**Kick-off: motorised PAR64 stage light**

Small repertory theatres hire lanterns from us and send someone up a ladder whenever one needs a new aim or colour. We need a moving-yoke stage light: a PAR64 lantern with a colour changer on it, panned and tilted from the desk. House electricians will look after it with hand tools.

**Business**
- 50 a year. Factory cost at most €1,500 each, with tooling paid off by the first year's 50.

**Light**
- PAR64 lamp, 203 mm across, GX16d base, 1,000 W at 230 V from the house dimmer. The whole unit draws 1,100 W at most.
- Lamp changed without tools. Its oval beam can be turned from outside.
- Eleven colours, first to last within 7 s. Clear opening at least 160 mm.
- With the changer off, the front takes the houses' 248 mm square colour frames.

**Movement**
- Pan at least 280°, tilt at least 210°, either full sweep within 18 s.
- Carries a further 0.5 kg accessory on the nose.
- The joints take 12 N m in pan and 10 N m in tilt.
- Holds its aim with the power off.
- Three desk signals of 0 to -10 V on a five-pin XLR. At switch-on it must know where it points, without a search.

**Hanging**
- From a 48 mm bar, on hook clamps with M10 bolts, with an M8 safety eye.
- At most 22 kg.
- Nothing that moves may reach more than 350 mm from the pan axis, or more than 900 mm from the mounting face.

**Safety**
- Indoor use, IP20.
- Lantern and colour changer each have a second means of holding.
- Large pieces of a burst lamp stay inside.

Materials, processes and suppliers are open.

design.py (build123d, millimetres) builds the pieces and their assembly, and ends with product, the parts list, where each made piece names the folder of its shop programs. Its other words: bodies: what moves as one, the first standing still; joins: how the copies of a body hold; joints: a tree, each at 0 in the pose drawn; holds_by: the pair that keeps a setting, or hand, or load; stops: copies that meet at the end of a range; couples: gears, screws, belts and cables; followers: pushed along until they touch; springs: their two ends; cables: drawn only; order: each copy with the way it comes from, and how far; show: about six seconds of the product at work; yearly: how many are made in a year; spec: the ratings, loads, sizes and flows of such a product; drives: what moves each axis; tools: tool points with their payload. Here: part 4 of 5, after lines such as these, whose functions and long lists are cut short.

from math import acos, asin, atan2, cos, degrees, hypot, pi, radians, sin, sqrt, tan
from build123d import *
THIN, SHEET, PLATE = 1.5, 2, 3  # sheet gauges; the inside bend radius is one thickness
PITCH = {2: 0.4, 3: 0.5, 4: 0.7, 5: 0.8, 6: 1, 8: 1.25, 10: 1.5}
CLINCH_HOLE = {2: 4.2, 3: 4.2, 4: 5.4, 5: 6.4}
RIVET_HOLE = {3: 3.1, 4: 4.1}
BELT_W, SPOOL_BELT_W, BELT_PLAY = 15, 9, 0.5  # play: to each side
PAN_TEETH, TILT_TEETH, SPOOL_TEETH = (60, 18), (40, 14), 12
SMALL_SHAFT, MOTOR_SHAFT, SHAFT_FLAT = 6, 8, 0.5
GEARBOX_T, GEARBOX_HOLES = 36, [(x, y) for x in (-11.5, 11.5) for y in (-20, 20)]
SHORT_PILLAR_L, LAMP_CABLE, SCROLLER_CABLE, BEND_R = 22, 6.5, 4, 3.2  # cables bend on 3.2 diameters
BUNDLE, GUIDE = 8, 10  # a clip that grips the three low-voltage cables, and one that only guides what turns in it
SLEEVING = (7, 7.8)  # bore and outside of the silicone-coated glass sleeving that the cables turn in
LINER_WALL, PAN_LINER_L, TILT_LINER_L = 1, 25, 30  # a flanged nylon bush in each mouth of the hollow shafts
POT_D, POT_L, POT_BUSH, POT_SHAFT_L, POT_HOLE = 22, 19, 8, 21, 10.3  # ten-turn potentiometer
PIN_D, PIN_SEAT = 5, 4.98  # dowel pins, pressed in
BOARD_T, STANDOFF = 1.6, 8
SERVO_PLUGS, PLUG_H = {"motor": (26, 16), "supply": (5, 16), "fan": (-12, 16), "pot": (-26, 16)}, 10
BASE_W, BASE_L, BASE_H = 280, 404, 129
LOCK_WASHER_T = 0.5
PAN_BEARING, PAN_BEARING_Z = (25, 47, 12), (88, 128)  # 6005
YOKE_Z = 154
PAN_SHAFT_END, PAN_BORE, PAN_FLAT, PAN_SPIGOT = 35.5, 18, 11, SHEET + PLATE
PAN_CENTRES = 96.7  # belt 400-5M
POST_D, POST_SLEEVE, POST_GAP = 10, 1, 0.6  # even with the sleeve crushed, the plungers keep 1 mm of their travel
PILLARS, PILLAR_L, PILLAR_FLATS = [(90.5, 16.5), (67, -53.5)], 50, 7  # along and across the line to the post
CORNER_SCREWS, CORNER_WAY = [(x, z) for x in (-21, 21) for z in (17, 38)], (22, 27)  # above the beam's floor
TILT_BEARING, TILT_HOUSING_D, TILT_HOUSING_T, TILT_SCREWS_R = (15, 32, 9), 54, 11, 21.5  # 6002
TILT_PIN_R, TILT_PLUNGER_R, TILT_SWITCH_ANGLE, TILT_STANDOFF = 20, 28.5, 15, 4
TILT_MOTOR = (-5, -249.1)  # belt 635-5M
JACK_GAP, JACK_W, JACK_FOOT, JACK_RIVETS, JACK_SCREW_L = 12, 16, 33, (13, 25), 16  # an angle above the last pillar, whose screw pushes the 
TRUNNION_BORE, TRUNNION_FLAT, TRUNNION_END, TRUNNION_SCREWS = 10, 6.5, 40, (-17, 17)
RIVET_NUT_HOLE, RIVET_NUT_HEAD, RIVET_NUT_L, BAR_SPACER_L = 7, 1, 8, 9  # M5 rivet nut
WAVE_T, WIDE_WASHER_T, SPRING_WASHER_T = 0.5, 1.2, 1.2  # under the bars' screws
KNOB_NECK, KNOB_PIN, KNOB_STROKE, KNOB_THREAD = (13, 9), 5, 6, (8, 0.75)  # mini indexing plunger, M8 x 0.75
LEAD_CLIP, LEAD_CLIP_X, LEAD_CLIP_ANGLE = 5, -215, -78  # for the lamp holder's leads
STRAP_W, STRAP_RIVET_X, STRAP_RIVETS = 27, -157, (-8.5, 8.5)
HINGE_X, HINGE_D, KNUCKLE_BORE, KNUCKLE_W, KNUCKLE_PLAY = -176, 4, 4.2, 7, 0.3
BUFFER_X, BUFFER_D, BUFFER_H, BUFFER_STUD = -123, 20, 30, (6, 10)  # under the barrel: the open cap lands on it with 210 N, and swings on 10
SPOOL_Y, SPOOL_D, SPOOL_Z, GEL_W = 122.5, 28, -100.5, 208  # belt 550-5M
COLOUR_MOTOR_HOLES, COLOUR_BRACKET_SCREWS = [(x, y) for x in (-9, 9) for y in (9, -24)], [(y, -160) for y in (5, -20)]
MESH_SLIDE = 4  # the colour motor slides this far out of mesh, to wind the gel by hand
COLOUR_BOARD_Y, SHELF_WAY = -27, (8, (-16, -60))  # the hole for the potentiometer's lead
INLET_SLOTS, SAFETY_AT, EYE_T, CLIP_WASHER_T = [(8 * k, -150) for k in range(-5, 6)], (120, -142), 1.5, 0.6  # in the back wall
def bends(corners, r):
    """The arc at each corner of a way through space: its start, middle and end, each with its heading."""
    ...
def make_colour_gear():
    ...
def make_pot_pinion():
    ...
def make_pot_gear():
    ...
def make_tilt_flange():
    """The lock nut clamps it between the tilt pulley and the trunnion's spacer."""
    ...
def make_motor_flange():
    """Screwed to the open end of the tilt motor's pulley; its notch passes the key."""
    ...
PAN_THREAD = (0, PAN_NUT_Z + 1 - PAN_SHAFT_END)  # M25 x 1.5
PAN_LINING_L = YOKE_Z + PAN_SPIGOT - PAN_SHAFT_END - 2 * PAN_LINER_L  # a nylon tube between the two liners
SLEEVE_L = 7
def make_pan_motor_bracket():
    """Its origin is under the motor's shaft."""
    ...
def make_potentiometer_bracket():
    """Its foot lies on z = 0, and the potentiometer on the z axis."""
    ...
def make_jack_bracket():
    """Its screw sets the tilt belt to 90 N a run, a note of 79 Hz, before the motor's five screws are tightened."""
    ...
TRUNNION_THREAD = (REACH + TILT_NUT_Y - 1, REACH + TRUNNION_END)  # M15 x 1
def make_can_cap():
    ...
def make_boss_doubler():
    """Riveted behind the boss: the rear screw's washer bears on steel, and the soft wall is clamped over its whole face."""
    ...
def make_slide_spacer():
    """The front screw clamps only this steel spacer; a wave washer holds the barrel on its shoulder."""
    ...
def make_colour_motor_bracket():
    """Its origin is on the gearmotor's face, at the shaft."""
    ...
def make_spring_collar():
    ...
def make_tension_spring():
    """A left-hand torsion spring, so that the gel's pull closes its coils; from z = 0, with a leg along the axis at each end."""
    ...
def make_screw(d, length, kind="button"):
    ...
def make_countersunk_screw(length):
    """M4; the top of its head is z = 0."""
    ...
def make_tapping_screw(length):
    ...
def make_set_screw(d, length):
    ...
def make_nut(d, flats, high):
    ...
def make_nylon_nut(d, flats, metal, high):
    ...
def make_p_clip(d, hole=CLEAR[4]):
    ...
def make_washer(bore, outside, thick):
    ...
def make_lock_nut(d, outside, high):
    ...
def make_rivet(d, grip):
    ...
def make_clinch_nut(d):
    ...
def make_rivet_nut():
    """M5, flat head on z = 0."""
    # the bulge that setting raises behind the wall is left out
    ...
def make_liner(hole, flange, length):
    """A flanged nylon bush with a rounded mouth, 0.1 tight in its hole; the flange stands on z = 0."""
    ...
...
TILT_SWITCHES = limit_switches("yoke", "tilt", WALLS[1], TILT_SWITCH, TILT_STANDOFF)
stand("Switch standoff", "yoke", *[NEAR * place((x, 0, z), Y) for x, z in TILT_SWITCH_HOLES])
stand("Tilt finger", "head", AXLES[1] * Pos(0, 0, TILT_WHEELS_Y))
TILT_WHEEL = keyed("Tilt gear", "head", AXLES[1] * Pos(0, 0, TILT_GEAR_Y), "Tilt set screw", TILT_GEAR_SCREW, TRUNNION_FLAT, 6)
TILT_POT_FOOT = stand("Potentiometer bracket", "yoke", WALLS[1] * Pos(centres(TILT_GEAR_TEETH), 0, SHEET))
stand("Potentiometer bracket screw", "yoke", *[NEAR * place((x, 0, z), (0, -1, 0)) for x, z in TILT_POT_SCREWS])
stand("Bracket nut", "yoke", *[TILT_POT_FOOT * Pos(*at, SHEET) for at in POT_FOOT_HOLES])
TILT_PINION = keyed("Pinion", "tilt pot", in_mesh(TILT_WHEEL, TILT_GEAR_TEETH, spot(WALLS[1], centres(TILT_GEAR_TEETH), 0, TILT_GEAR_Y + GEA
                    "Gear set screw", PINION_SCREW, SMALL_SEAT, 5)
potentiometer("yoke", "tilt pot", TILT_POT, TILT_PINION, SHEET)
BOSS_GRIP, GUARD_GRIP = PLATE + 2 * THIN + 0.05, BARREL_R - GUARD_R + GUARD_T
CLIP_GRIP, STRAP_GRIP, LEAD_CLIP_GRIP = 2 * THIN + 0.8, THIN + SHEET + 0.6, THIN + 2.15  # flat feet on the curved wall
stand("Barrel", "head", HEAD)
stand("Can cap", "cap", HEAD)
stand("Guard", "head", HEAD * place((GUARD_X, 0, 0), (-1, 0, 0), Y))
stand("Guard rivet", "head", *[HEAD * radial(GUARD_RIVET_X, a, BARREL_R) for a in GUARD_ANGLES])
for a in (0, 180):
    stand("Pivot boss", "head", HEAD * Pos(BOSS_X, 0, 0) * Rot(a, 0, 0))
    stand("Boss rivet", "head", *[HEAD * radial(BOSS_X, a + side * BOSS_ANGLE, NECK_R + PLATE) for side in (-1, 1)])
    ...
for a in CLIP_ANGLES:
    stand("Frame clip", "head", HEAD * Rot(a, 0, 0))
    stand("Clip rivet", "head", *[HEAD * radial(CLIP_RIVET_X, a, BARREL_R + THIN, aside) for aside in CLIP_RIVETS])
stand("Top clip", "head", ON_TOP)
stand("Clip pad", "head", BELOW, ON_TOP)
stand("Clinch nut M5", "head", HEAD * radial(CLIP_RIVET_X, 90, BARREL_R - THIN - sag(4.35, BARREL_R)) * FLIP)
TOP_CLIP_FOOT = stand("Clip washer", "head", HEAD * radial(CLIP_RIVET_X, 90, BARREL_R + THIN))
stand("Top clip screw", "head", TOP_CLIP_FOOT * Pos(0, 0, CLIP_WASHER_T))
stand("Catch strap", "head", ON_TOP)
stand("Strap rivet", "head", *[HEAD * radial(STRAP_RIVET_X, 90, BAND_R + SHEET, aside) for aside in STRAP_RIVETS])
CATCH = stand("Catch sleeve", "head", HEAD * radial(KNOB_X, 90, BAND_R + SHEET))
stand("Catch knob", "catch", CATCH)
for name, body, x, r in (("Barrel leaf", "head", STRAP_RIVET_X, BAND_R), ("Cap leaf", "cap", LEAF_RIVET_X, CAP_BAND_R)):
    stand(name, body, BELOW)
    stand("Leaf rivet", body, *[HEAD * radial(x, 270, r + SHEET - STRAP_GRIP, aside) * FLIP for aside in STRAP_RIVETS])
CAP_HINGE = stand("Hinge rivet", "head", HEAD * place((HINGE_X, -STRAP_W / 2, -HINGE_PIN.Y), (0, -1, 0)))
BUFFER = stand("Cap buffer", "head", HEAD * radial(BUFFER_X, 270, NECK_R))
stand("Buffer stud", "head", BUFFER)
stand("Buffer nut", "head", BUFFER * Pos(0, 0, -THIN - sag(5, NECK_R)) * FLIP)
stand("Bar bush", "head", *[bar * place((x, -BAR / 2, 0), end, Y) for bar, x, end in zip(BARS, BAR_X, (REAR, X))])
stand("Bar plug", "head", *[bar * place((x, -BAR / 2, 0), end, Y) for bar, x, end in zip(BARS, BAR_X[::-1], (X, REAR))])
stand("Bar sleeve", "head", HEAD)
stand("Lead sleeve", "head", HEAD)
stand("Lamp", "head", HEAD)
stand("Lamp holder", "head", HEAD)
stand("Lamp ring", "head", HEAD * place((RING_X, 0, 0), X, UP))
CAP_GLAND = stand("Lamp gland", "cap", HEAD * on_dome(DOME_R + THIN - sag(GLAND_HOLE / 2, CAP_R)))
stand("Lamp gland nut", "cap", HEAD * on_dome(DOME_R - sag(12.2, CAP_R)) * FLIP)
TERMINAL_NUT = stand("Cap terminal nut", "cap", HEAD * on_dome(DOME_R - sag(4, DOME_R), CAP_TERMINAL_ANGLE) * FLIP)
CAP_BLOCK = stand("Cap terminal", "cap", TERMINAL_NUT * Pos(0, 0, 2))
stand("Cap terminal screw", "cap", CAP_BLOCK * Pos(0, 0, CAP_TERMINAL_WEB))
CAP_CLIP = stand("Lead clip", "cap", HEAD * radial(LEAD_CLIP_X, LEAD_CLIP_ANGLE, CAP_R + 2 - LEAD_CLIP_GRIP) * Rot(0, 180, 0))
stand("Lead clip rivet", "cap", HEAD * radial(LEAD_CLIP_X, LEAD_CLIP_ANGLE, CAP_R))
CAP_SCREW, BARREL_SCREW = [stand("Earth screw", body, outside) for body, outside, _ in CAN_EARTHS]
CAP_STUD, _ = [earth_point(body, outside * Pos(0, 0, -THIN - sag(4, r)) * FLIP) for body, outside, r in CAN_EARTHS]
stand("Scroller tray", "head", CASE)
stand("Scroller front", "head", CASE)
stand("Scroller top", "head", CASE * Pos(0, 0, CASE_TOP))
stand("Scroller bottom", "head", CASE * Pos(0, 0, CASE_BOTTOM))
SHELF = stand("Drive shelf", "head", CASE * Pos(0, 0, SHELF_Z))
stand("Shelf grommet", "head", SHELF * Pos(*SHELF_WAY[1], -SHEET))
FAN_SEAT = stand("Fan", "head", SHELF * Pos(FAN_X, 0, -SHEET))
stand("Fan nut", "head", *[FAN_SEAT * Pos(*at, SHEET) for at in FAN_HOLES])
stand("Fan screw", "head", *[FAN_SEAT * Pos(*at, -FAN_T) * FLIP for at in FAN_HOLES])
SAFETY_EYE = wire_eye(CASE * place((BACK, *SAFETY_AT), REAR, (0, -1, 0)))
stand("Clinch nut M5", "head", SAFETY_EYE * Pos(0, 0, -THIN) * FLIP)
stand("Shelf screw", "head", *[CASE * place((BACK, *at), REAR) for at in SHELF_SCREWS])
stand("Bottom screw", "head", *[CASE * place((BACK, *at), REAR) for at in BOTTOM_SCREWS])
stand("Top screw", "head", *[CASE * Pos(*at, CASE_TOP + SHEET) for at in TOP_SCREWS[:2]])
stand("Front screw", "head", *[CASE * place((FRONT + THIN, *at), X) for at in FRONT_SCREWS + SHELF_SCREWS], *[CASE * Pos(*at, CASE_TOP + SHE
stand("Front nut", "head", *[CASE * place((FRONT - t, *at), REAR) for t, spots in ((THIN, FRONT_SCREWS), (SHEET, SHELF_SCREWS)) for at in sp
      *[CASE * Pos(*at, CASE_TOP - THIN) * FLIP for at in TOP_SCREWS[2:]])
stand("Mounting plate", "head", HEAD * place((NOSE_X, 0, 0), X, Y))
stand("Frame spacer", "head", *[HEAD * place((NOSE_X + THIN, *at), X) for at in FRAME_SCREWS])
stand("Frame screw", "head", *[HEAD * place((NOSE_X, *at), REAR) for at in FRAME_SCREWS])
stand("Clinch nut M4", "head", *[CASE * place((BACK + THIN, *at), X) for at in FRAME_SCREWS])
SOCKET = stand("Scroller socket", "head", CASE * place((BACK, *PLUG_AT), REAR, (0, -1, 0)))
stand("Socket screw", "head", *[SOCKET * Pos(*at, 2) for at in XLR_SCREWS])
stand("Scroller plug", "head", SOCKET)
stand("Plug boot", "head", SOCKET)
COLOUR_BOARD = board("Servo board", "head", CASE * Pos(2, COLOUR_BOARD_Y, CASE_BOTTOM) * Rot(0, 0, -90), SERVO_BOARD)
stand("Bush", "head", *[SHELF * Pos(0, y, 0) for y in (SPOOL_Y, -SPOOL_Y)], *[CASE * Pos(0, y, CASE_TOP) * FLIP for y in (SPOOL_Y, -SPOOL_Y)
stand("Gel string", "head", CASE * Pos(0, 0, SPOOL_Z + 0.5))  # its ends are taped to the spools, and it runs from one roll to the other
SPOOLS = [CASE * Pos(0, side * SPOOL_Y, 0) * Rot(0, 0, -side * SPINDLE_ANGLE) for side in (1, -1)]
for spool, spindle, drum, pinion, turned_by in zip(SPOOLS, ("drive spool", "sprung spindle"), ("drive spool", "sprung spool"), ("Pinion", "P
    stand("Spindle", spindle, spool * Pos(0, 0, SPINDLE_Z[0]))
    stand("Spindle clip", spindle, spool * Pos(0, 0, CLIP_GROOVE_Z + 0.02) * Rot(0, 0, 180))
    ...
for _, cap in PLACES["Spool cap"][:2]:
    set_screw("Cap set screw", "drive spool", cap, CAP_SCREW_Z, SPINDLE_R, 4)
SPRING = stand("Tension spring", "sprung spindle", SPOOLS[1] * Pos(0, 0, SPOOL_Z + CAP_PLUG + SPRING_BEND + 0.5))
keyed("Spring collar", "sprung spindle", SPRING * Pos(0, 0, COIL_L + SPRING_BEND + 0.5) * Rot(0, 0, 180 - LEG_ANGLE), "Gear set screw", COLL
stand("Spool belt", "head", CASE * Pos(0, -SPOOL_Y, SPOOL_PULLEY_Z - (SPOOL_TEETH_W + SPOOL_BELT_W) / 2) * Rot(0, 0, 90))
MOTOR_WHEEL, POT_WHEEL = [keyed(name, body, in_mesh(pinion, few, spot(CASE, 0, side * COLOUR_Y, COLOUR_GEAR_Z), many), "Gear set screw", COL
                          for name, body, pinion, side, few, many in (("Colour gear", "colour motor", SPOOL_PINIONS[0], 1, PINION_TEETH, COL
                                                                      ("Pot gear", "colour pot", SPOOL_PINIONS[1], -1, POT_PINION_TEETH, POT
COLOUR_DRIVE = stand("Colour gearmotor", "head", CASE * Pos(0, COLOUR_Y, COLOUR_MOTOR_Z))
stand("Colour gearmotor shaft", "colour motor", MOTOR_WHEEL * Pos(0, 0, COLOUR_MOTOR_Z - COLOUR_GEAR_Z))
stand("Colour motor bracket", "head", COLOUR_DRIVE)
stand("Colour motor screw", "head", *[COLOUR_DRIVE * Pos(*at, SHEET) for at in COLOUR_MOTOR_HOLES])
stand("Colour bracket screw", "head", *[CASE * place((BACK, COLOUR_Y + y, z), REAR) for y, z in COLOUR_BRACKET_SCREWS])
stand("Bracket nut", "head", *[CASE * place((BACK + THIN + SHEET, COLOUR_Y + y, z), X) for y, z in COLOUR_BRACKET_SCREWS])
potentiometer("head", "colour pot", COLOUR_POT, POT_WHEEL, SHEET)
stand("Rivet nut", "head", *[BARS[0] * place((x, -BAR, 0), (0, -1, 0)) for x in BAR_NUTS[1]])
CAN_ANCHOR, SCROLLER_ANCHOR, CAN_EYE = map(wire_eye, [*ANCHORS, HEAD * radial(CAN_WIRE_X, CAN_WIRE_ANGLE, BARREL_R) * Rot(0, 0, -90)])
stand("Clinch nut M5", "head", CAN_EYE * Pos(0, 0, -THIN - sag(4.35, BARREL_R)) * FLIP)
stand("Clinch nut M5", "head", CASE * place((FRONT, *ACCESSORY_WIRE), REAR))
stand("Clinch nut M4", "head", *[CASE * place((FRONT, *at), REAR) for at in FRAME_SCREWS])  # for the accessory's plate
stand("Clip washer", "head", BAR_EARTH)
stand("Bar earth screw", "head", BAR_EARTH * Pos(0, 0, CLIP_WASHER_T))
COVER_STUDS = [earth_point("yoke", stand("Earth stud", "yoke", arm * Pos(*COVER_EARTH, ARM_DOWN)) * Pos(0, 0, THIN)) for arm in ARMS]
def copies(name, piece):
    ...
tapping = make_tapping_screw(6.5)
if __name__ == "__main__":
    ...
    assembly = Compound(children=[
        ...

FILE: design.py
        *copies("Spring collar", make_spring_collar()),  # Spring collar
        *copies("Tension spring", make_tension_spring()),  # Tension spring
        *copies("Colour gear", make_colour_gear()),  # Colour gear
        *copies("Pot gear", make_pot_gear()),  # Pot gear
        *copies("Pot pinion", make_pot_pinion()),  # Pot pinion
        *copies("Can cap", make_can_cap()),  # Can cap
        *copies("Pan motor bracket", make_pan_motor_bracket()),  # Pan motor bracket
        *copies("Potentiometer bracket", make_potentiometer_bracket()),  # Potentiometer bracket
        *copies("Colour motor bracket", make_colour_motor_bracket()),  # Colour motor bracket
        *copies("Jack bracket", make_jack_bracket()),  # Jack bracket
        *copies("Tilt flange", make_tilt_flange()),  # Tilt flange
        *copies("Motor flange", make_motor_flange()),  # Motor flange
        *copies("Boss doubler", make_boss_doubler()),  # Boss doubler
        *copies("Slide spacer", make_slide_spacer()),  # Slide spacer
        *copies("Gearmotor", make_gearmotor()),  # Gearmotor
        *copies("Gearmotor shaft", output_shaft(MOTOR_SHAFT, 22, 29.5, 12, keyed=True)),  # Gearmotor shaft
        *copies("Colour gearmotor", make_colour_motor()),  # Colour gearmotor
        *copies("Colour gearmotor shaft", output_shaft(SMALL_SHAFT, 29, 23.5, 7)),  # Colour gearmotor shaft
        *copies("Potentiometer", make_potentiometer()),  # Potentiometer
        *copies("Potentiometer shaft", output_shaft(SMALL_SHAFT, POT_SHAFT_L, 16.5, 7)),  # Potentiometer shaft
        *copies("Limit switch", make_limit_switch()),  # Limit switch
        *copies("Switch plunger", make_plunger()),  # Switch plunger
        *copies("Pan belt", make_belt(*PAN_TEETH, PAN_CENTRES, BELT_W)),  # Pan belt
        *copies("Tilt belt", make_belt(*TILT_TEETH, hypot(*TILT_MOTOR), BELT_W)),  # Tilt belt
        *copies("Spool belt", make_belt(SPOOL_TEETH, SPOOL_TEETH, 2 * SPOOL_Y, SPOOL_BELT_W)),  # Spool belt
        *copies("Pan bearing outer ring", make_washer(32.6, *PAN_BEARING[1:])),  # Pan bearing outer ring
        *copies("Pan bearing inner ring", make_washer(PAN_BEARING[0], 32, PAN_BEARING[2])),  # Pan bearing inner ring
        *copies("Tilt bearing outer ring", make_washer(21, *TILT_BEARING[1:])),  # Tilt bearing outer ring
        *copies("Tilt bearing inner ring", make_washer(TILT_BEARING[0], 20.4, TILT_BEARING[2])),  # Tilt bearing inner ring
        *copies("Pan lock nut", make_lock_nut(25, 38, 10.5)),  # Pan lock nut
        *copies("Tilt lock nut", make_lock_nut(15, 24, 8.6)),  # Tilt lock nut
        *copies("Stop sleeve", make_washer(POST_D - 0.4, POST_D + 2 * POST_SLEEVE, SLEEVE_L)),  # Stop sleeve
        *copies("Stop pin", make_dowel(PIN_D, 20)),  # Stop pin
        *copies("Striker pin", make_dowel(PIN_D, 12)),  # Striker pin
        *copies("Pillar", make_pillar(PILLAR_L)),  # Pillar
        *copies("Short pillar", make_pillar(SHORT_PILLAR_L)),  # Short pillar
        *copies("Guide pillar", make_pillar(PILLAR_L)),  # Guide pillar
        *copies("Pan liner", make_liner(PAN_BORE, 22, PAN_LINER_L)),  # Pan liner
        *copies("Tilt liner", make_liner(TRUNNION_BORE, 13, TILT_LINER_L)),  # Tilt liner

        *copies("Pan lining", make_washer(PAN_BORE - 2 * LINER_WALL, PAN_BORE - 0.1, PAN_LINING_L)),  # Pan lining
        *copies("Pan sleeve", make_pan_sleeve()),  # Pan sleeve
        *copies("Arm sleeve", make_arm_sleeve()),  # Arm sleeve
        *copies("Bar sleeve", make_bar_sleeve()),  # Bar sleeve
        *copies("Lead sleeve", make_lead_sleeve()),  # Lead sleeve
        *copies("Catch sleeve", make_catch_sleeve()),  # Catch sleeve
        *copies("Catch knob", make_catch_knob()),  # Catch knob
        *copies("Cap buffer", make_cap_buffer()),  # Cap buffer
        *copies("Buffer stud", make_buffer_stud()),  # Buffer stud
        *copies("Clip pad", make_clip_pad()),  # Clip pad
        *copies("Wire eye", make_wire_eye()),  # Wire eye
        *copies("Fan", make_fan()),  # Fan
        *copies("Transformer", make_transformer()),  # Transformer
        *copies("Terminal block", make_terminal_block()),  # Terminal block
        *copies("Cable gland", make_gland()),  # Cable gland
        *copies("Gland nut", make_nut(18.6, 24, 4)),  # Gland nut
        *copies("Lamp gland", make_gland()),  # Lamp gland
        *copies("Lamp gland nut", make_nut(18.6, 21, 3)),  # Lamp gland nut
        *copies("Arm grommet", make_grommet(CORNER_WAY[0], 18, PLATE + SHEET)),  # Arm grommet
        *copies("Shelf grommet", make_grommet(SHELF_WAY[0], 5, SHEET)),  # Shelf grommet
        *copies("Bar bush", make_bar_bush()),  # Bar bush
        *copies("Bar plug", make_bar_plug()),  # Bar plug
        *copies("Power indicator", make_power_lamp()),  # Power indicator
        *copies("Indicator nut", make_nut(8, 13, 4)),  # Indicator nut
        *copies("Fuse holder", make_fuse_holder()),  # Fuse holder
        *copies("Fuse holder nut", make_nut(12, 18, 6)),  # Fuse holder nut
        *copies("Mains switch", make_rocker_switch()),  # Mains switch
        *copies("Lamp inlet", make_lamp_inlet()),  # Lamp inlet
        *copies("Signal socket", make_xlr_socket()),  # Signal socket
        *copies("Scroller socket", make_xlr_socket()),  # Scroller socket
        *copies("Scroller plug", make_xlr_plug()),  # Scroller plug
        *copies("Plug boot", make_plug_boot()),  # Plug boot
        *copies("Lamp", make_lamp()),  # Lamp
        *copies("Lamp holder", make_lamp_holder()),  # Lamp holder
        *copies("Cap terminal", make_cap_terminal()),  # Cap terminal
        *copies("Gel string", make_gel_string()),  # Gel string
        *copies("Clinch nut M4", make_clinch_nut(4)),  # Clinch nut M4
        *copies("Clinch nut M5", make_clinch_nut(5)),  # Clinch nut M5
        *copies("Rivet nut", make_rivet_nut()),  # Rivet nut
        *copies("Fan nut", make_clinch_nut(3)),  # Fan nut
        *copies("Corner nut", make_clinch_nut(5)),  # Corner nut
        *copies("Hatch nut", make_clinch_nut(4)),  # Hatch nut
        *copies("Lid nut", make_clinch_nut(3)),  # Lid nut
        *copies("Bracket nut", make_clinch_nut(3)),  # Bracket nut
        *copies("Front nut", make_clinch_nut(3)),  # Front nut
        *copies("Jack nut", make_clinch_nut(4)),  # Jack nut
        *copies("Cap terminal nut", make_clinch_nut(4)),  # Cap terminal nut
        *copies("Standoff", make_washer(3, CLINCH_HOLE[3], STANDOFF)),  # Standoff
        *copies("Switch standoff", make_washer(2, CLINCH_HOLE[2], TILT_STANDOFF)),  # Switch standoff
        *copies("Hanger stud", make_stud(5, 20)),  # Hanger stud
        *copies("Transformer stud", make_stud(6, 50)),  # Transformer stud
        *copies("Terminal stud", make_stud(3, 12)),  # Terminal stud
        *copies("Earth stud", make_stud(4, 12)),  # Earth stud
        *copies("Guide stud", make_stud(4, 10)),  # Guide stud
        *copies("Guide nut", make_nylon_nut(4, 7, 3.2, 5)),  # Guide nut
        *copies("Jack lock nut", make_nut(4, 7, 3.2)),  # Jack lock nut
        *copies("Buffer nut", make_nut(6, 10, 5.2)),  # Buffer nut
        *copies("Hanger nut", make_nylon_nut(5, 8, 4.7, 6.2)),  # Hanger nut
        *copies("Transformer nut", make_nylon_nut(6, 10, 5.2, 7)),  # Transformer nut
        *copies("Terminal nut", make_nylon_nut(3, 5.5, 2.4, 4)),  # Terminal nut
        *copies("Earth nut", make_nut(4, 7, 3.2)),  # Earth nut
        *copies("Potentiometer nut", make_nut(10, 16, 5)),  # Potentiometer nut
        *copies("Transformer washer", make_washer(6.6, 22, 2)),  # Transformer washer
        *copies("Belt washer", make_washer(6.6, 22, 2)),  # Belt washer
        *copies("Earth washer", make_washer(4.3, 8, LOCK_WASHER_T)),  # Earth washer
        *copies("Clip washer", make_washer(5.3, 10, CLIP_WASHER_T)),  # Clip washer
        *copies("Trunnion washer", make_washer(4.3, 8, LOCK_WASHER_T)),  # Trunnion washer
        *copies("Bar lock washer", make_washer(5.3, 11, SPRING_WASHER_T)),  # Bar lock washer
        *copies("Slide washer", make_washer(5.3, 15, WIDE_WASHER_T)),  # Slide washer
        *copies("Slide wave washer", make_washer(8.4, 16, WAVE_T)),  # Slide wave washer
        *copies("Lamp cable clip", make_p_clip(LAMP_CABLE)),  # Lamp cable clip
        *copies("Bundle clip", make_p_clip(BUNDLE)),  # Bundle clip
        *copies("Sleeve clip", make_p_clip(SLEEVING[1])),  # Sleeve clip
        *copies("Cable guide", make_p_clip(GUIDE)),  # Cable guide
        *copies("Lead clip", make_p_clip(LEAD_CLIP, RIVET_HOLE[4])),  # Lead clip
        *copies("Spindle clip", make_e_clip()),  # Spindle clip
        *copies("Top plate screw", make_screw(4, 8)),  # Top plate screw
        *copies("Hatch screw", make_screw(4, 6)),  # Hatch screw
        *copies("Cable clip screw", make_screw(4, 10)),  # Cable clip screw
        *copies("Earth screw", make_screw(4, 10)),  # Earth screw
        *copies("Board screw", make_screw(3, 6)),  # Board screw
        *copies("Hub screw", make_screw(5, 12)),  # Hub screw
        *copies("Retainer screw", make_screw(4, 10)),  # Retainer screw
        *copies("Bracket screw", make_screw(4, 8)),  # Bracket screw
        *copies("Gearmotor screw", make_screw(4, 10)),  # Gearmotor screw
        *copies("Flush gearmotor screw", make_countersunk_screw(10)),  # Flush gearmotor screw
        *copies("Motor flange screw", make_screw(2, 6, "cap")),  # Motor flange screw
        *copies("Jack screw", make_screw(4, JACK_SCREW_L)),  # Jack screw
        *copies("Potentiometer bracket screw", make_screw(3, 8)),  # Potentiometer bracket screw
        *copies("Stop post screw", make_screw(6, 12)),  # Stop post screw
        *copies("Pillar screw", make_screw(4, 10)),  # Pillar screw
        *copies("Short pillar screw", make_screw(4, 10)),  # Short pillar screw
        *copies("Pan switch screw", make_screw(2, 8, "cap")),  # Pan switch screw
        *copies("Tilt switch screw", make_screw(2, 10, "cap")),  # Tilt switch screw
        *copies("Flange screw", make_screw(6, 12, "cap")),  # Flange screw
        *copies("Arm screw", make_screw(5, 8)),  # Arm screw
        *copies("Housing screw", make_screw(4, 10)),  # Housing screw
        *copies("Trunnion screw", make_screw(4, 8)),  # Trunnion screw
        *copies("Tilt motor screw", make_screw(4, 10)),  # Tilt motor screw
        *copies("Rear bar screw", make_screw(5, 25)),  # Rear bar screw
        *copies("Front bar screw", make_screw(5, 22)),  # Front bar screw
        *copies("Top clip screw", make_screw(5, 8)),  # Top clip screw
        *copies("Wire eye screw", make_screw(5, 8)),  # Wire eye screw
        *copies("Bar earth screw", make_screw(5, 8)),  # Bar earth screw
        *copies("Cap terminal screw", make_screw(4, 10)),  # Cap terminal screw
        *copies("Fan screw", make_screw(3, 14)),  # Fan screw
        *copies("Frame screw", make_screw(4, 14)),  # Frame screw
        *copies("Colour motor screw", make_screw(3, 8)),  # Colour motor screw
        *copies("Colour bracket screw", make_screw(3, 6)),  # Colour bracket screw
        *copies("Socket screw", make_tapping_screw(9.5)),  # Socket screw
        *copies("Beam screw", tapping),  # Beam screw
        *copies("Lid screw", make_screw(3, 6)),  # Lid screw
        *copies("Cover screw", make_screw(3, 4)),  # Cover screw
        *copies("Shelf screw", tapping),  # Shelf screw
        *copies("Bottom screw", tapping),  # Bottom screw
        *copies("Top screw", tapping),  # Top screw
        *copies("Front screw", make_screw(3, 6)),  # Front screw
        *copies("Pan set screw", make_set_screw(4, 8)),  # Pan set screw
        *copies("Tilt set screw", make_set_screw(4, 6)),  # Tilt set screw
        *copies("Pulley set screw", make_set_screw(4, 5)),  # Pulley set screw
        *copies("Motor set screw", make_set_screw(3, 3)),  # Motor set screw
        *copies("Gear set screw", make_set_screw(3, 5)),  # Gear set screw
        *copies("Cap set screw", make_set_screw(3, 4)),  # Cap set screw
        *copies("Corner rivet", make_rivet(4, PLATE + SHEET)),  # Corner rivet
        *copies("Guard rivet", make_rivet(4, GUARD_GRIP)),  # Guard rivet
        *copies("Boss rivet", make_rivet(4, BOSS_GRIP)),  # Boss rivet
        *copies("Clip rivet", make_rivet(3, CLIP_GRIP)),  # Clip rivet
        *copies("Strap rivet", make_rivet(3, STRAP_GRIP)),  # Strap rivet
        *copies("Leaf rivet", make_rivet(3, STRAP_GRIP)),  # Leaf rivet
        *copies("Hinge rivet", make_rivet(HINGE_D, STRAP_W)),  # Hinge rivet
        *copies("Jack rivet", make_rivet(4, 2 * SHEET)),  # Jack rivet
        *copies("Lead clip rivet", make_rivet(4, LEAD_CLIP_GRIP)),  # Lead clip rivet
    ])


# ================================================================ the product
def each(name, *numbers):
    return [f"{name}-{k}" for k in numbers or range(1, len(PLACES[name]) + 1)]


def span(name, first, last):
    return each(name, *range(first, last + 1))


def where(copy):
    name, _, number = copy.rpartition("-")
    return PLACES[name][int(number) - 1][1]


def numbers(vector):
    return [round(v, 5) for v in vector]


def made(material, finish, *names, **more):
    return {name: {"folder": name.lower().replace(" ", "_"), "material": material, "finish": finish, **more} for name in names}


def bought(label, *names, **more):
    return {name: {"bought": label, **more} for name in names}


def thread(male, d, pitch, start, end, at=(0, 0)):
    return {"male": male, "d": d, "pitch": pitch, "from": [*at, start], "to": [*at, end]}


def put(names, direction=None, travel=60, **more):
    step = {"put": [names] if isinstance(names, str) else names, **more}
    return step if direction is None else {**step, "from": numbers(direction), "travel": travel}


def driven(names, travel=15, sign=1):
    """Fasteners go in along their own axis; those that point the same way share a step."""
    ways = {}
    for copy in names:
        ways.setdefault(tuple(numbers(way(where(copy), 0, 0, sign))), []).append(copy)
    return [put(group, direction, travel) for direction, group in ways.items()]


def led(names, travel, onward):
    """Out along their own axis, then on by the moves that onward gives for the place."""
    return [put(copy, path=[numbers(way(where(copy), 0, 0, travel)), *map(numbers, onward(where(copy).position))]) for copy in names]


def slid(copy, travel=60, sign=1):
    return driven([copy], travel, sign)[0]


def aside(name, steps, direction=None, travel=60, **more):
    return [{"group": name, "steps": steps}, put("@" + name, direction, travel, **more)]


def hinge(name, on, moves, frame, **more):
    return {"name": name, "type": "hinge", "on": on, "moves": moves, "at": numbers(frame.position), "axis": numbers(way(frame, *UP)), **more}


def cable(d, finish, *legs):
    """legs: (body, frame, corners...). Each corner becomes a bend of a little over three diameters."""
    bodies, corners = zip(*[(body, spot(frame, *point)) for body, frame, *points in legs for point in points])
    ends = [[(corners[k], (b - a).normalized())] for k, (a, b) in ((0, corners[:2]), (-1, corners[-2:]))]
    arcs = [arc if (arc[-1][0] - arc[0][0]).length > 1 else arc[1:2] for arc in bends(corners, BEND_R * d)]
    return {"d": d, "finish": finish, "through": [[body, numbers(point), numbers(heading)] for body, arc in zip(bodies, [ends[0], *arcs, ends[1]]) for point, heading in arc]}


def plug(body, frame, at, rise, leaving=True):
    """The leg that leaves a board's plug upward, or comes down to it."""
    points = [(*at, BOARD_T + PLUG_H), (*at, BOARD_T + PLUG_H + rise)]
    return (body, frame, *(points if leaving else points[::-1]))


BLACK, ALLOY, ZINC = "black paint", "aluminium", "zinc steel"
DARK_SCREW = {"finish": "blackened steel"}
OUT_FAR, OUT_NEAR = way(YOKE, 0, 1, 0), way(YOKE, 0, -1, 0)
BEAM_WAY, CASE_UP = way(HEAD, *X), way(HEAD, *UP)
WAY_Z = YOKE_Z + SHEET + CORNER_WAY[1]
GEARMOTOR = "worm gear motor 24 V DC 10 W, 250:1, 12 rpm, 2 N m"
COLOUR_GEARMOTOR = "worm gear motor 24 V DC 10 W, 31:1, 96 rpm, 0.52 N m"
POTENTIOMETER = "potentiometer 10k, ten turns, 6 mm shaft that slips at the stops"
LIMIT_SWITCH = "limit switch V4 250 V 5 A, with overtravel plunger"
PLUNGER = "mini indexing plunger for sheet, stainless, M8 x 0.75, pin 5, stroke 6"
BUFFER_UNIT = "silicone buffer 20 x 30, 45 Shore A, stud M6 x 10"

PIECES = {
    **made("steel DC01", BLACK, "Base shell", "Base left side", "Base right side", "Board hatch", "Frame clip", "Top clip"),
    **made("stainless steel 304", BLACK, "Barrel leaf", "Cap leaf", "Catch strap"),
    **made("stainless steel 304", "stainless steel", "Guard"),
    **made("aluminium 3003-H14", BLACK, "Barrel", "Can cap"),  # the temper that spinning leaves in an annealed blank
    **made("aluminium 5052-H32", BLACK, "Top plate", "Beam floor", "Beam lid", "Beam side", "Drive arm", "Idle arm", "Arm cover", "Pivot boss",
           "Scroller tray", "Scroller front", "Scroller top", "Scroller bottom", "Drive shelf", "Mounting plate"),
    **made("steel DC01", ZINC, "Bearing retainer", "Switch plate", "Pan motor bracket", "Potentiometer bracket", "Colour motor bracket"),
    **made("aluminium 5052-H32", ALLOY, "Tilt motor plate"),
    **made("mild steel S235", ZINC, "Hanging bar", "Flange plate", "Corner bracket", "Pan finger", "Tilt finger"),
    **made("free-cutting steel 11SMnPb30", "blackened steel", "Pan shaft", threads=[thread(True, 25, 1.5, *PAN_THREAD)]),
    **made("free-cutting steel 11SMnPb30", "blackened steel", "Trunnion", threads=[thread(True, 15, 1, *TRUNNION_THREAD)]),
    **made("free-cutting steel 11SMnPb30", "blackened steel", "Inner spacer", "Outer spacer", "Trunnion spacer", "Stop post"),
    **made("stainless steel 303", "stainless steel", "Spindle"),
    **made("aluminium 6061-T6", ALLOY, "Pan housing", "Tilt housing", "Pan gear", "Tilt gear", "Colour gear", "Pot gear", "Pan pulley", "Tilt pulley", "Pan motor pulley", "Tilt motor pulley",
           "Spool pulley", "Spool cap", "Spring collar", "Bar spacer", "Frame spacer"),
    **made("aluminium 6063-T6", ALLOY, "Spool tube"),
    **made("aluminium 6063-T6", "dark grey paint", "Side bar"),
    **made("brass C360", "brass", "Pinion", "Pot pinion"),
    **made("phosphor bronze", "bronze", "Bush"),
    **made("spring steel", "steel", "Tension spring", flexible=True),
    **made("stainless spring steel 301", "stainless steel", "Lamp ring", flexible=True),  # keeps its spring at the lamp's heat
    **made("FR4", "green plastic", "Servo board", "Supply board"),
    **made("mild steel S235", ZINC, "Jack bracket"),
    **made("steel DC01", ZINC, "Tilt flange", "Motor flange"),
    **made("stainless steel 304", "stainless steel", "Boss doubler"),
    **made("free-cutting steel 11SMnPb30", "blackened steel", "Slide spacer"),

    **bought(GEARMOTOR, "Gearmotor", finish="grey paint", material="zinc", grams=680, threads=[thread(False, 4, PITCH[4], 0, -10, at) for at in GEARBOX_HOLES]),
    **bought(GEARMOTOR, "Gearmotor shaft", finish="steel", material="steel", grams=50),
    **bought(COLOUR_GEARMOTOR, "Colour gearmotor", finish="zinc steel", material="zinc", grams=180, threads=[thread(False, 3, PITCH[3], 0, -8, at) for at in COLOUR_MOTOR_HOLES]),
    **bought(COLOUR_GEARMOTOR, "Colour gearmotor shaft", finish="steel", material="steel", grams=20),
    **bought(POTENTIOMETER, "Potentiometer", finish="blue plastic", material="PBT-GF30", grams=15, threads=[thread(True, 10, 0.75, 0, POT_BUSH)]),
    **bought(POTENTIOMETER, "Potentiometer shaft", finish="steel", material="stainless steel", grams=7),
    **bought(LIMIT_SWITCH, "Limit switch", finish="black plastic", material="PBT-GF30", grams=3),
    **bought(LIMIT_SWITCH, "Switch plunger", finish="red plastic", material="acetal (POM)", grams=0.2),
    **bought("toothed belt HTD 400-5M-15", "Pan belt", finish="black rubber", material="rubber CR", grams=23),
    **bought("toothed belt HTD 635-5M-15", "Tilt belt", finish="black rubber", material="rubber CR", grams=37),
    **bought("toothed belt HTD 550-5M-9", "Spool belt", finish="black rubber", material="rubber CR", grams=19),
    **bought("BEARING 6005", "Pan bearing outer ring", "Pan bearing inner ring"),
    **bought("BEARING 6002", "Tilt bearing outer ring", "Tilt bearing inner ring"),
    **bought("self-locking bearing nut GUK M25x1.5", "Pan lock nut", finish=ZINC, material="steel", grams=35, threads=[thread(False, 25, 1.5, 0, 10.5)]),
    **bought("self-locking bearing nut GUK M15x1", "Tilt lock nut", finish=ZINC, material="steel", grams=11, threads=[thread(False, 15, 1, 0, 8.6)]),
    **bought("rubber sleeve, wall 1, for a 10 mm post", "Stop sleeve", finish="black rubber", material="rubber NBR", grams=0.3),
    **{name: {"bought": f"hexagon pillar M4 x {length}", "finish": finish, "material": material, "grams": grams, "threads": [thread(False, 4, PITCH[4], end, end + way * 10) for end, way in ((0, 1), (length, -1))]}
       for name, length, finish, material, grams in (("Pillar", PILLAR_L, "nickel", "brass", 15), ("Short pillar", SHORT_PILLAR_L, "nickel", "brass", 6), ("Guide pillar", PILLAR_L, ALLOY, ALLOY, 5))},
    **bought("flanged nylon bush 16 x 18 x 25", "Pan liner", finish="white plastic", material="PA6", grams=1.7),
    **bought("nylon tube 18 x 1, cut to length", "Pan lining", finish="white plastic", material="PA12", grams=4),
    **bought("flanged nylon bush 8 x 10 x 30", "Tilt liner", finish="white plastic", material="PA6", grams=1.1),
    **{name: {"bought": f"silicone-coated glass sleeving 4 kV, bore 7, {length} long", "finish": "grey rubber", "material": "silicone", "grams": round(length / 70, 1), "flexible": True}
       for name, length in (("Pan sleeve", 230), ("Arm sleeve", 465), ("Bar sleeve", 155), ("Lead sleeve", 115))},
    **bought(BUFFER_UNIT, "Cap buffer", finish="black rubber", material="silicone", grams=10),
    **bought(BUFFER_UNIT, "Buffer stud", finish=ZINC, material="steel", grams=7, threads=[thread(True, BUFFER_STUD[0], PITCH[BUFFER_STUD[0]], 0, -BUFFER_STUD[1])]),
    **bought(PLUNGER, "Catch sleeve", finish="stainless steel", material="stainless steel", grams=7, threads=[thread(True, *KNOB_THREAD, 0, -SHEET)]),
    **bought(PLUNGER, "Catch knob", finish="chrome", material="stainless steel", grams=15),
    **bought("self-adhesive silicone strip 1 x 10", "Clip pad", finish="black rubber", material="silicone", grams=0.3),
    **bought("swaged eye M5 for 2 mm wire rope", "Wire eye", finish="stainless steel", material="stainless steel", grams=3),
    **bought("fan 24 V 1 W, 40 x 40 x 10, ball bearings", "Fan", finish="black plastic", material="PBT-GF30", grams=15),
    **bought("rivet nut M5, flat head, grip 0.5 to 3", "Rivet nut", finish=ZINC, material="steel", grams=1.8, threads=[thread(False, 5, PITCH[5], RIVET_NUT_HEAD, -RIVET_NUT_L)]),
    **bought("toroidal transformer 230 V to 18 V, 100 VA, with thermal fuse", "Transformer", finish="black plastic", material="steel", grams=1150),
    **bought("mains terminal block, 3 poles, 250 V 16 A", "Terminal block", finish="white plastic", material="PA6 V0", grams=25),
    **bought("cable gland PG11", "Cable gland", finish="black plastic", material="PA6", grams=6, threads=[thread(True, 18.6, 1.41, 0, -8)]),
    **bought("gland lock nut PG11", "Gland nut", finish="black plastic", material="PA6", grams=2, threads=[thread(False, 18.6, 1.41, 0, 4)]),
    **bought("brass cable gland PG11 with silicone seal", "Lamp gland", finish="black paint", material="brass", grams=22, threads=[thread(True, 18.6, 1.41, 0, -8)]),
    **bought("brass gland lock nut PG11", "Lamp gland nut", finish="nickel", material="brass", grams=3, threads=[thread(False, 18.6, 1.41, 0, 3)]),
    **bought("rubber grommet, hole 22, bore 18, wall 5", "Arm grommet", finish="black rubber", material="silicone", grams=2),
    **bought("rubber grommet, hole 8, bore 5, wall 2", "Shelf grommet", finish="black rubber", material="silicone", grams=0.3),
    **bought("plug for square tube 25 x 2, punched for the sleeving", "Bar bush", finish="grey rubber", material="silicone", grams=6),
    **bought("plug for square tube 25 x 2", "Bar plug", finish="grey rubber", material="silicone", grams=7),
    **bought("panel indicator LED 24 V 0.3 W in chrome bezel", "Power indicator", finish="chrome", material="brass", grams=6, threads=[thread(True, 8, 0.75, 0, -16)]),
    **bought("panel fuse holder with fuse 250 V T1A", "Fuse holder", finish="black plastic", material="bakelite", grams=9, threads=[thread(True, 12, 1, 0, -12)]),
    **bought("rocker switch 250 V 6 A", "Mains switch", finish="black plastic", material="PA6 V0", grams=5),
    **bought("mains inlet IEC C14 250 V 10 A, with fuse drawer and fuse T6.3A", "Lamp inlet", finish="black plastic", material="PA6 V0", grams=17),
    **bought("XLR chassis socket, 5 pins", "Signal socket", finish="nickel", material="zinc", grams=25),
    **bought("XLR chassis socket, 4 pins", "Scroller socket", finish="blackened steel", material="zinc", grams=25),
    **bought("XLR cable plug, 4 pins", "Scroller plug", finish="nickel", material="zinc", grams=35),
    **bought("XLR cable plug, 4 pins", "Plug boot", finish="black rubber", material="PA6", grams=6),
    **bought("sealed-beam lamp PAR64 230 V 1000 W, GX16d", "Lamp", finish="clear", material="glass", grams=700),
    **bought("ceramic lamp holder GX16d 250 V 10 A, with mica-glass leads for 450 C", "Lamp holder", finish="white ceramic", material="ceramic", grams=70),
    **bought("porcelain terminal block, 2 poles, 250 V 16 A", "Cap terminal", finish="white ceramic", material="ceramic", grams=18),
    **bought("gel string, 11 colours, 208 wide", "Gel string", finish="clear", material="PET", grams=65, flexible=True),
    **bought("plain washer ISO 7094 M6, 22 across", "Transformer washer", "Belt washer", finish=ZINC, material="steel", grams=5.5),
    **bought("toothed lock washer DIN 6798 A, M4", "Earth washer", "Trunnion washer", finish=ZINC, material="spring steel", grams=0.15),
    **bought("toothed lock washer DIN 6798 A, M5", "Clip washer", finish="blackened steel", material="spring steel", grams=0.25),
    **bought("conical spring washer DIN 6796, M5", "Bar lock washer", finish="stainless steel", material="stainless spring steel 301", grams=0.7),
    **bought("plain washer ISO 7093 M5, 15 across", "Slide washer", finish="stainless steel", material="stainless steel", grams=1.4),
    **bought("DIN137 M8", "Slide wave washer"),
    **bought("hardened dowel pin ISO 8734, 5 m6 x 20", "Stop pin", finish="steel", material="bearing steel 100Cr6", grams=3),
    **bought("hardened dowel pin ISO 8734, 5 m6 x 12", "Striker pin", finish="steel", material="bearing steel 100Cr6", grams=1.8),
    **bought("P-clip for 6.5 mm cable", "Lamp cable clip", finish="black plastic", material="PA6", grams=0.7),
    **bought("P-clip for 8 mm cable", "Bundle clip", "Sleeve clip", finish="black plastic", material="PA6", grams=0.8),
    **bought("P-clip for 10 mm cable", "Cable guide", finish="black plastic", material="PA6", grams=1),
    **bought("stainless P-clip for 5 mm cable, lined with glass tape", "Lead clip", finish="stainless steel", material="stainless steel", grams=2),
    **bought("self-clinching standoff M2 x 4", "Switch standoff", finish=ZINC, material="steel", grams=0.35, threads=[thread(False, 2, PITCH[2], TILT_STANDOFF, 0)]),
    **bought("DIN6799 5", "Spindle clip", flexible=True),
    **bought("CLINCH M3", "Lid nut", "Bracket nut", "Fan nut", "Front nut"), **bought("CLINCH M4", "Clinch nut M4", "Hatch nut", "Jack nut", "Cap terminal nut"),
    **bought("CLINCH M5", "Clinch nut M5", "Corner nut"), **bought("STANDOFF M3x8", "Standoff"),
    **bought("STUD M5x20", "Hanger stud"), **bought("STUD M6x50", "Transformer stud"), **bought("STUD M3x12", "Terminal stud"), **bought("STUD M4x12", "Earth stud"), **bought("STUD M4x10", "Guide stud"),
    **bought("ISO7040 M5", "Hanger nut"), **bought("ISO7040 M6", "Transformer nut"), **bought("ISO10511 M3", "Terminal nut"), **bought("ISO10511 M4", "Guide nut"),
    **bought("ISO4032 M4", "Earth nut", "Jack lock nut"), **bought("ISO4032 M6", "Buffer nut"),
    **bought("ISO4035 M10x0.75", "Potentiometer nut"), **bought("ISO4035 M8x0.75", "Indicator nut"), **bought("ISO4035 M12x1", "Fuse holder nut"),
    **bought("ISO7380 M3x4", "Cover screw", **DARK_SCREW), **bought("ISO7380 M3x6", "Board screw", "Lid screw", "Colour bracket screw", "Front screw", **DARK_SCREW),
    **bought("ISO7380 M3x8", "Colour motor screw", "Potentiometer bracket screw", **DARK_SCREW), **bought("ISO7380 M4x6", "Hatch screw", **DARK_SCREW),
    **bought("ISO7380 M4x8", "Top plate screw", "Bracket screw", "Trunnion screw", **DARK_SCREW),
    **bought("ISO10642 M4x10", "Flush gearmotor screw"), **bought("ISO4762 M2x6", "Motor flange screw"), **bought(f"ISO7380 M4x{JACK_SCREW_L}", "Jack screw"),
    **bought("ISO7380 M4x10", "Earth screw", "Retainer screw", "Gearmotor screw", "Pillar screw", "Short pillar screw", "Housing screw", "Cable clip screw", "Cap terminal screw", **DARK_SCREW),
    **bought("ISO7380 M4x10", "Tilt motor screw", finish=ZINC), **bought("ISO7380 M4x14", "Frame screw", **DARK_SCREW),
    **bought("ISO7380 M3x14", "Fan screw"), **bought("ISO7380 M5x8", "Top clip screw", "Wire eye screw", "Bar earth screw", **DARK_SCREW),
    **bought("ISO7380 M5x8", "Arm screw"), **bought("ISO7380 M5x12", "Hub screw"), **bought("ISO7380 M5x22", "Front bar screw"), **bought("ISO7380 M5x25", "Rear bar screw"),
    **bought("ISO7380 M6x12", "Stop post screw", **DARK_SCREW), **bought("ISO4762 M2x8", "Pan switch screw"), **bought("ISO4762 M2x10", "Tilt switch screw"), **bought("ISO4762 M6x12", "Flange screw"),
    **bought("TAPPING 2.9x9.5", "Socket screw", **DARK_SCREW),
    **bought("TAPPING 2.9x6.5", "Beam screw", "Shelf screw", "Bottom screw", "Top screw", **DARK_SCREW),
    **bought("ISO4026 M4x8", "Pan set screw"), **bought("ISO4026 M4x6", "Tilt set screw"), **bought("ISO4026 M4x5", "Pulley set screw"), **bought("ISO4026 M3x3", "Motor set screw"),
    **bought("ISO4026 M3x5", "Gear set screw"), **bought("ISO4026 M3x4", "Cap set screw"),
    **bought("RIVET 4x5", "Corner rivet", **DARK_SCREW), **bought(f"RIVET 4x{GUARD_GRIP:.1f}", "Guard rivet", **DARK_SCREW), **bought(f"RIVET 4x{BOSS_GRIP:.2f}", "Boss rivet", **DARK_SCREW),
    **bought(f"RIVET 3x{CLIP_GRIP:.1f}", "Clip rivet", **DARK_SCREW), **bought(f"RIVET 3x{STRAP_GRIP:.1f}", "Strap rivet", "Leaf rivet", **DARK_SCREW),
    **bought(f"RIVET {HINGE_D}x{STRAP_W}", "Hinge rivet", **DARK_SCREW), **bought(f"RIVET 4x{2 * SHEET}", "Jack rivet", **DARK_SCREW), **bought(f"RIVET 4x{LEAD_CLIP_GRIP:.2f}", "Lead clip rivet", **DARK_SCREW),
}

BODIES = {"base": []}
for name, stood in PLACES.items():
    for copy, (body, _) in zip(each(name), stood):
        BODIES.setdefault(body, []).append(copy)

SHELL_NUTS, BRACKET_NUTS, CLIP_NUT, TRAY_NUTS = span("Clinch nut M4", 1, 12), span("Clinch nut M4", 13, 16), "Clinch nut M4-17", span("Clinch nut M4", 18, 21) + ["Clinch nut M5-2"] + span("Front nut", 1, 8)
ACCESSORY_NUTS = span("Clinch nut M4", 22, 25) + ["Clinch nut M5-4"]
FLOOR_STUDS = each("Hanger stud") + each("Transformer stud") + each("Terminal stud") + ["Earth stud-1"] + span("Guide stud", 1, 3)
PRESSED = {
    # clinch nuts, studs and standoffs: the sheet flows into a groove under their heads
    "Base shell-1": SHELL_NUTS[:8] + FLOOR_STUDS + each("Hatch nut"), "Base right side-1": SHELL_NUTS[8:10], "Base left side-1": SHELL_NUTS[10:],
    "Pan motor bracket-1": BRACKET_NUTS, "Tilt motor plate-1": [CLIP_NUT], "Scroller tray-1": TRAY_NUTS, "Barrel-1": each("Clinch nut M5", 1, 3),
    "Can cap-1": ["Cap terminal nut-1"], "Jack bracket-1": ["Jack nut-1"], "Scroller front-1": each("Front nut", 13, 14) + ACCESSORY_NUTS, "Arm cover-1": ["Earth stud-4"], "Arm cover-2": ["Earth stud-5"],
    "Scroller bottom-1": span("Standoff", 13, 16), "Side bar-1": ["Bar bush-1", "Bar plug-1"], "Side bar-2": ["Bar bush-2", "Bar plug-2"], "Bar bush-1": ["Bar sleeve-1"], "Bar bush-2": ["Lead sleeve-1"], "Pan finger-1": ["Striker pin-1"],
    "Board hatch-1": span("Standoff", 1, 12) + ["Earth stud-2"], "Drive arm-1": each("Lid nut", 1, 2) + ["Earth stud-3", "Guide stud-4"], "Idle arm-1": each("Lid nut", 3, 4) + each("Switch standoff"),
    "Corner bracket-1": span("Corner nut", 1, 4), "Corner bracket-2": span("Corner nut", 5, 8),
    "Potentiometer bracket-1": each("Bracket nut", 1, 2), "Potentiometer bracket-2": each("Bracket nut", 3, 4), "Colour motor bracket-1": each("Bracket nut", 5, 6),
    # bearings: light push fits, H7 and j6, with each ring shut in between a shoulder and a nut or plate
    "Pan housing-1": each("Pan bearing outer ring"), "Pan shaft-1": each("Pan bearing inner ring") + each("Pan liner"),
    "Tilt housing-1": ["Tilt bearing outer ring-1"], "Tilt housing-2": ["Tilt bearing outer ring-2", "Stop pin-1"],
    "Trunnion-1": ["Tilt bearing inner ring-1", *each("Tilt liner", 1, 2)], "Trunnion-2": ["Tilt bearing inner ring-2", *each("Tilt liner", 3, 4)],
    "Stop post-1": ["Stop sleeve-1"],  # stretched on
    "Drive shelf-1": each("Bush", 1, 2) + each("Fan nut") + span("Front nut", 9, 12), "Scroller top-1": each("Bush", 3, 4), "Spool tube-1": each("Spool cap", 1, 2), "Spool tube-2": each("Spool cap", 3, 4),
    "Lamp-1": ["Lamp holder-1"],  # the holder's spring contacts grip the lamp's blades
}


def earthed(k):
    return [slid(f"Earth washer-{k}"), slid(f"Earth nut-{k}")]


def potentiometer_steps(k, wheel, screw):
    return [put([f"Potentiometer-{k}", f"Potentiometer shaft-{k}"], way(where(f"Potentiometer-{k}"), *DOWN), 25), slid(f"Potentiometer nut-{k}", 25),
            put(wheel, way(where(f"Potentiometer-{k}"), *UP), 20), slid(screw)]


def eye_steps(k):
    return [slid(f"Wire eye-{k}", 15), slid(f"Clip washer-{k + 1}", 15), slid(f"Wire eye screw-{k}", 15)]


def side_bar_steps(k):
    """The bar with its trunnion is built aside; its screws and washers go in from inside the can."""
    pair, far = (2 * k - 1, 2 * k), k == 1
    steps = [put(f"Side bar-{k}"), *driven(each("Rivet nut", *pair, *[5, 6, 7] * far)), *aside(f"trunnion {k}", [put(f"Trunnion-{k}"), *driven(each("Tilt liner", *pair), 35)], way(BARS[k - 1], *Y), 10),
             *driven(each("Trunnion washer", *pair), 35), *driven(each("Trunnion screw", *pair), 35), slid(f"Bar bush-{k}", 12), slid(f"Bar plug-{k}", 12), put("Bar sleeve-1" if far else "Lead sleeve-1", in_place="threaded")]
    steps += [*eye_steps(2), *eye_steps(3), slid("Clip washer-6", 15), slid("Bar earth screw-1", 15)] * far
    return [*driven([f"Bar spacer-{k}", f"Slide spacer-{k}"], 15, -1), *aside(f"side bar {k}", steps, way(BARS[k - 1], *Y)),
            *led([f"Bar lock washer-{pair[0]}", f"Rear bar screw-{k}"], 30, lambda at: [-BEAM_WAY * 70]),
            *led([f"Slide wave washer-{k}", f"Slide washer-{k}", f"Bar lock washer-{pair[1]}", f"Front bar screw-{k}"], 35, lambda at: [BEAM_WAY * 70])]


def cover_steps(k):
    return aside(f"cover {k}", [put(f"Arm cover-{k}"), slid(f"Earth stud-{k + 3}", 15, -1), *earthed(k + 7)], way(ARMS[k - 1], *Y), 80)


def switch_steps(axis, first, direction):
    return [*[put([f"Limit switch-{k}", f"Switch plunger-{k}"], direction) for k in (first, first + 1)], *driven(each(f"{axis} switch screw"))]


def gearmotor_steps(k, screws, pulley):
    out = way(where(f"Gearmotor-{k}"), *UP)
    return [put([f"Gearmotor-{k}", f"Gearmotor shaft-{k}"], -out), *driven(each(screws)), *pulley(out, 25), *driven(each("Motor set screw", 2 * k - 1, 2 * k))]

def tilt_bearing_steps(k):
    return aside(f"tilt bearing {k}", [put(f"Tilt housing-{k}"), put([f"Tilt bearing outer ring-{k}", f"Tilt bearing inner ring-{k}"], way(WALLS[k - 1], *UP), 15)],
                 way(WALLS[k - 1], *DOWN), 20) + driven(span("Housing screw", 4 * k - 3, 4 * k))


# Set screws, and the screws of shafts, stops and gearmotors, go in with medium threadlocker, which has no join of its own
# The bars' screws, the safety wires' screws and the buffer's nut take threadlocker for 230 C, on seats that are masked from the coat
# The pan and tilt belts are not wound: each is hooked over its motor's pulley while that is free, and tightened in the motor's slots
PAN_UNIT = [
    put("Pan housing-1"),
    put(["Pan bearing outer ring-2", "Pan bearing inner ring-2"], DOWN), put(["Outer spacer-1", "Inner spacer-1"], DOWN), put(["Pan bearing outer ring-1", "Pan bearing inner ring-1"], DOWN),
    put("Top plate-1", DOWN), *driven(each("Hub screw")), put("Bearing retainer-1", DOWN), *driven(each("Retainer screw")), put("Pan shaft-1", UP, 125),
    slid("Pan liner-1", 30), slid("Pan lining-1", 105), slid("Pan liner-2", 30), *aside("pan gear", [put("Pan gear-1"), slid("Pan set screw-1")], DOWN),
    put("Stop post-1", DOWN), slid("Stop post screw-1"), put(each("Pillar"), DOWN), *driven(each("Pillar screw", 1, 2)),
    *aside("pan switches", [put("Switch plate-1"), *switch_steps("Pan", 1, UP)], DOWN), *driven(each("Pillar screw", 3, 4)), put("Stop sleeve-1", DOWN),
    *aside("pan finger", [put("Pan finger-1"), slid("Striker pin-1")], DOWN), put("Pan pulley-1", DOWN), slid("Pan set screw-2"), put("Pan lock nut-1", DOWN),
    slid("Earth screw-1"), *earthed(3),
    *aside("pan potentiometer", [put("Potentiometer bracket-1"), *driven(each("Bracket nut", 1, 2), 5), *potentiometer_steps(1, "Pinion-1", "Gear set screw-1")], way(PAN_POT_FOOT, *X)), *driven(each("Potentiometer bracket screw", 1, 2)),
    *aside("pan drive", [put("Pan motor bracket-1"), *driven(BRACKET_NUTS, 5), *gearmotor_steps(1, "Gearmotor screw", lambda *move: [put("Pan motor pulley-1", *move)])], DOWN, 90),
    put("Pan belt-1", in_place="wound"), *driven(each("Bracket screw")),
]
CAN = [
    put("Barrel-1"), *driven(each("Clinch nut M5", 1, 3), 5), put("Guard-1", -BEAM_WAY, 240), *driven(each("Guard rivet")), slid("Earth screw-4"), *earthed(7), *eye_steps(4),
    *[put(copy, way(where(copy), *Y), 20) for copy in each("Pivot boss") + each("Frame clip", 1, 2)], put(["Barrel leaf-1", "Catch strap-1"], -BEAM_WAY, 30),
    *[put(copy, path=[numbers(way(where(copy), 0, -15, 0)), numbers(-BEAM_WAY * 70)]) for copy in each("Boss doubler")],
    *aside("lower clip", [put("Frame clip-3"), put("Clip pad-1", CASE_UP, 20)], -CASE_UP, 20),
    *driven(each("Boss rivet") + each("Clip rivet") + each("Strap rivet") + each("Leaf rivet", 1, 2)),
    put(["Cap buffer-1", "Buffer stud-1"], -CASE_UP, 20), *led(["Buffer nut-1"], 20, lambda at: [-BEAM_WAY * 70]), *side_bar_steps(1), *side_bar_steps(2),
]
CAP = [put("Can cap-1"), slid("Cap terminal nut-1", 5), put("Cap leaf-1", -CASE_UP, 20), *driven(each("Leaf rivet", 3, 4)), slid("Lead clip-1", 20), slid("Lead clip rivet-1", 15),
       slid("Lamp gland-1"), slid("Lamp gland nut-1"), slid("Cap terminal-1"), slid("Cap terminal screw-1"), slid("Earth screw-3"), *earthed(6)]
SMALL_PULLEY = [put("Tilt motor pulley-1"), slid("Motor flange-1", 10), *driven(each("Motor flange screw"))]
TILT_UNIT = [put("Tilt motor plate-1"), slid(CLIP_NUT, 5), *driven(span("Short pillar", 4, 8)), *driven(span("Short pillar screw", 4, 8)),
             *gearmotor_steps(2, "Flush gearmotor screw", lambda *move: aside("small pulley", SMALL_PULLEY, *move)), put("Tilt belt-1", in_place="wound")]
# The belt is dropped over the motor's shaft before the gear goes on; the drive comes in with it, beside the washer, and slides into mesh.
COLOUR_UNIT = [put("Colour motor bracket-1"), *driven(each("Bracket nut", 5, 6), 5), put(["Colour gearmotor-1", "Colour gearmotor shaft-1"], -CASE_UP), *driven(each("Colour motor screw")),
               put("Spool belt-1", CASE_UP, 30), put("Colour gear-1", CASE_UP, 20), slid("Gear set screw-6")]
SCROLLER_DRIVE = [
    put("Drive shelf-1"), slid("Shelf grommet-1"), *driven(each("Bush", 1, 2) + each("Fan nut") + span("Front nut", 9, 12)), put("Fan-1", -CASE_UP), *driven(each("Fan screw"), 20),
    *potentiometer_steps(3, "Pot gear-1", "Gear set screw-7"),
    *aside("drive spool", [put("Spool tube-1"), slid("Spool cap-1", 15, -1), slid("Spool cap-2", 15, -1), put("Spindle-1", CASE_UP, 280), *driven(each("Cap set screw")),
                           put("Spindle clip-1", way(SPOOLS[0], *X), 12)], CASE_UP),
    *aside("sprung spool", [put("Spindle-2"), put("Spring collar-1", CASE_UP, 190), slid("Gear set screw-5"), put("Tension spring-1", -CASE_UP, 110), put("Spool cap-3", -CASE_UP, 70),
                            put("Spindle clip-2", way(SPOOLS[1], *X), 12), put("Spool tube-2", CASE_UP, 230), put("Spool cap-4", CASE_UP, 30)], CASE_UP),
    put(["Pinion-3", "Pot pinion-1"], -CASE_UP, 40), *driven(each("Gear set screw", 3, 4)),
]
SCROLLER = [
    put("Scroller tray-1"), *driven(TRAY_NUTS, 5), *aside("spool drive", SCROLLER_DRIVE, -CASE_UP, 320), *driven(each("Shelf screw")),
    *aside("scroller top", [put("Scroller top-1"), *driven(each("Bush", 3, 4))], CASE_UP, 20), *driven(each("Top screw")),
    put(each("Belt washer"), -CASE_UP), *aside("colour drive", COLOUR_UNIT, path=[numbers(way(HEAD, 0, -MESH_SLIDE, 0)), numbers(-CASE_UP * 80)]),
    *driven(each("Colour bracket screw")), put(each("Spool pulley"), -CASE_UP), *driven(each("Pulley set screw")), slid("Scroller socket-1", 30), *driven(each("Socket screw", 5, 6)),
    *aside("scroller bottom", [put("Scroller bottom-1"), *driven(span("Standoff", 13, 16), 12, -1), slid("Servo board-3", 20), *driven(span("Board screw", 13, 16))], -CASE_UP),
    *driven(each("Bottom screw")), put("Gel string-1", in_place="wound"),
    *aside("scroller front", [put("Scroller front-1"), *driven(each("Front nut", 13, 14) + ACCESSORY_NUTS, 5)], BEAM_WAY, 30), *driven(each("Front screw")),
    put(each("Frame spacer"), -BEAM_WAY, 15), put("Mounting plate-1", -BEAM_WAY, 15), *driven(each("Frame screw"), 20),
]
ORDER = [
    put("Base shell-1"), put("Base left side-1", REAR), put("Base right side-1", X),
    *led(SHELL_NUTS, 5, lambda at: [(-0.3 * at.X, -0.3 * at.Y, 0), (0, 0, 30)]), *driven(each("Hatch nut")), *driven(FLOOR_STUDS, 55, -1),
    *aside("hanger", [put("Hanging bar-1"), slid("Cable guide-1"), slid("Cable clip screw-3")], path=[[0, 0, 22], [0, BASE_L, 0]]),
    *led(span("Cable guide", 2, 4), 20, lambda at: [(-0.15 * at.X, 0, 0), (0, 0, 110)]), *driven(each("Guide nut"), 130),
    put(["Transformer-1", "Terminal block-1"], UP, 130), put("Transformer washer-1", UP, 100),
    *driven(each("Hanger nut") + each("Transformer nut") + each("Terminal nut"), 130), *earthed(1),
    put(["Bundle clip-1", "Lamp cable clip-1"], UP, 130), *driven(span("Cable clip screw", 1, 2), 130),
    *driven(["Cable gland-1", "Power indicator-1", "Fuse holder-1", "Mains switch-1", "Lamp inlet-1", "Signal socket-1"], 40),
    *led(["Gland nut-1", "Indicator nut-1", "Fuse holder nut-1"], 42, lambda at: [(0, 0, 80)]), *driven(span("Socket screw", 1, 4)),
    *aside("pan unit", PAN_UNIT, UP, 130), *driven(each("Top plate screw")),
    *aside("hatch", [put("Board hatch-1"), *driven(span("Standoff", 1, 12) + ["Earth stud-2"], 15, -1), *earthed(2), *driven(["Supply board-1", "Servo board-1", "Servo board-2"]),
                     *driven(span("Board screw", 1, 12))], Y), *driven(each("Hatch screw")),
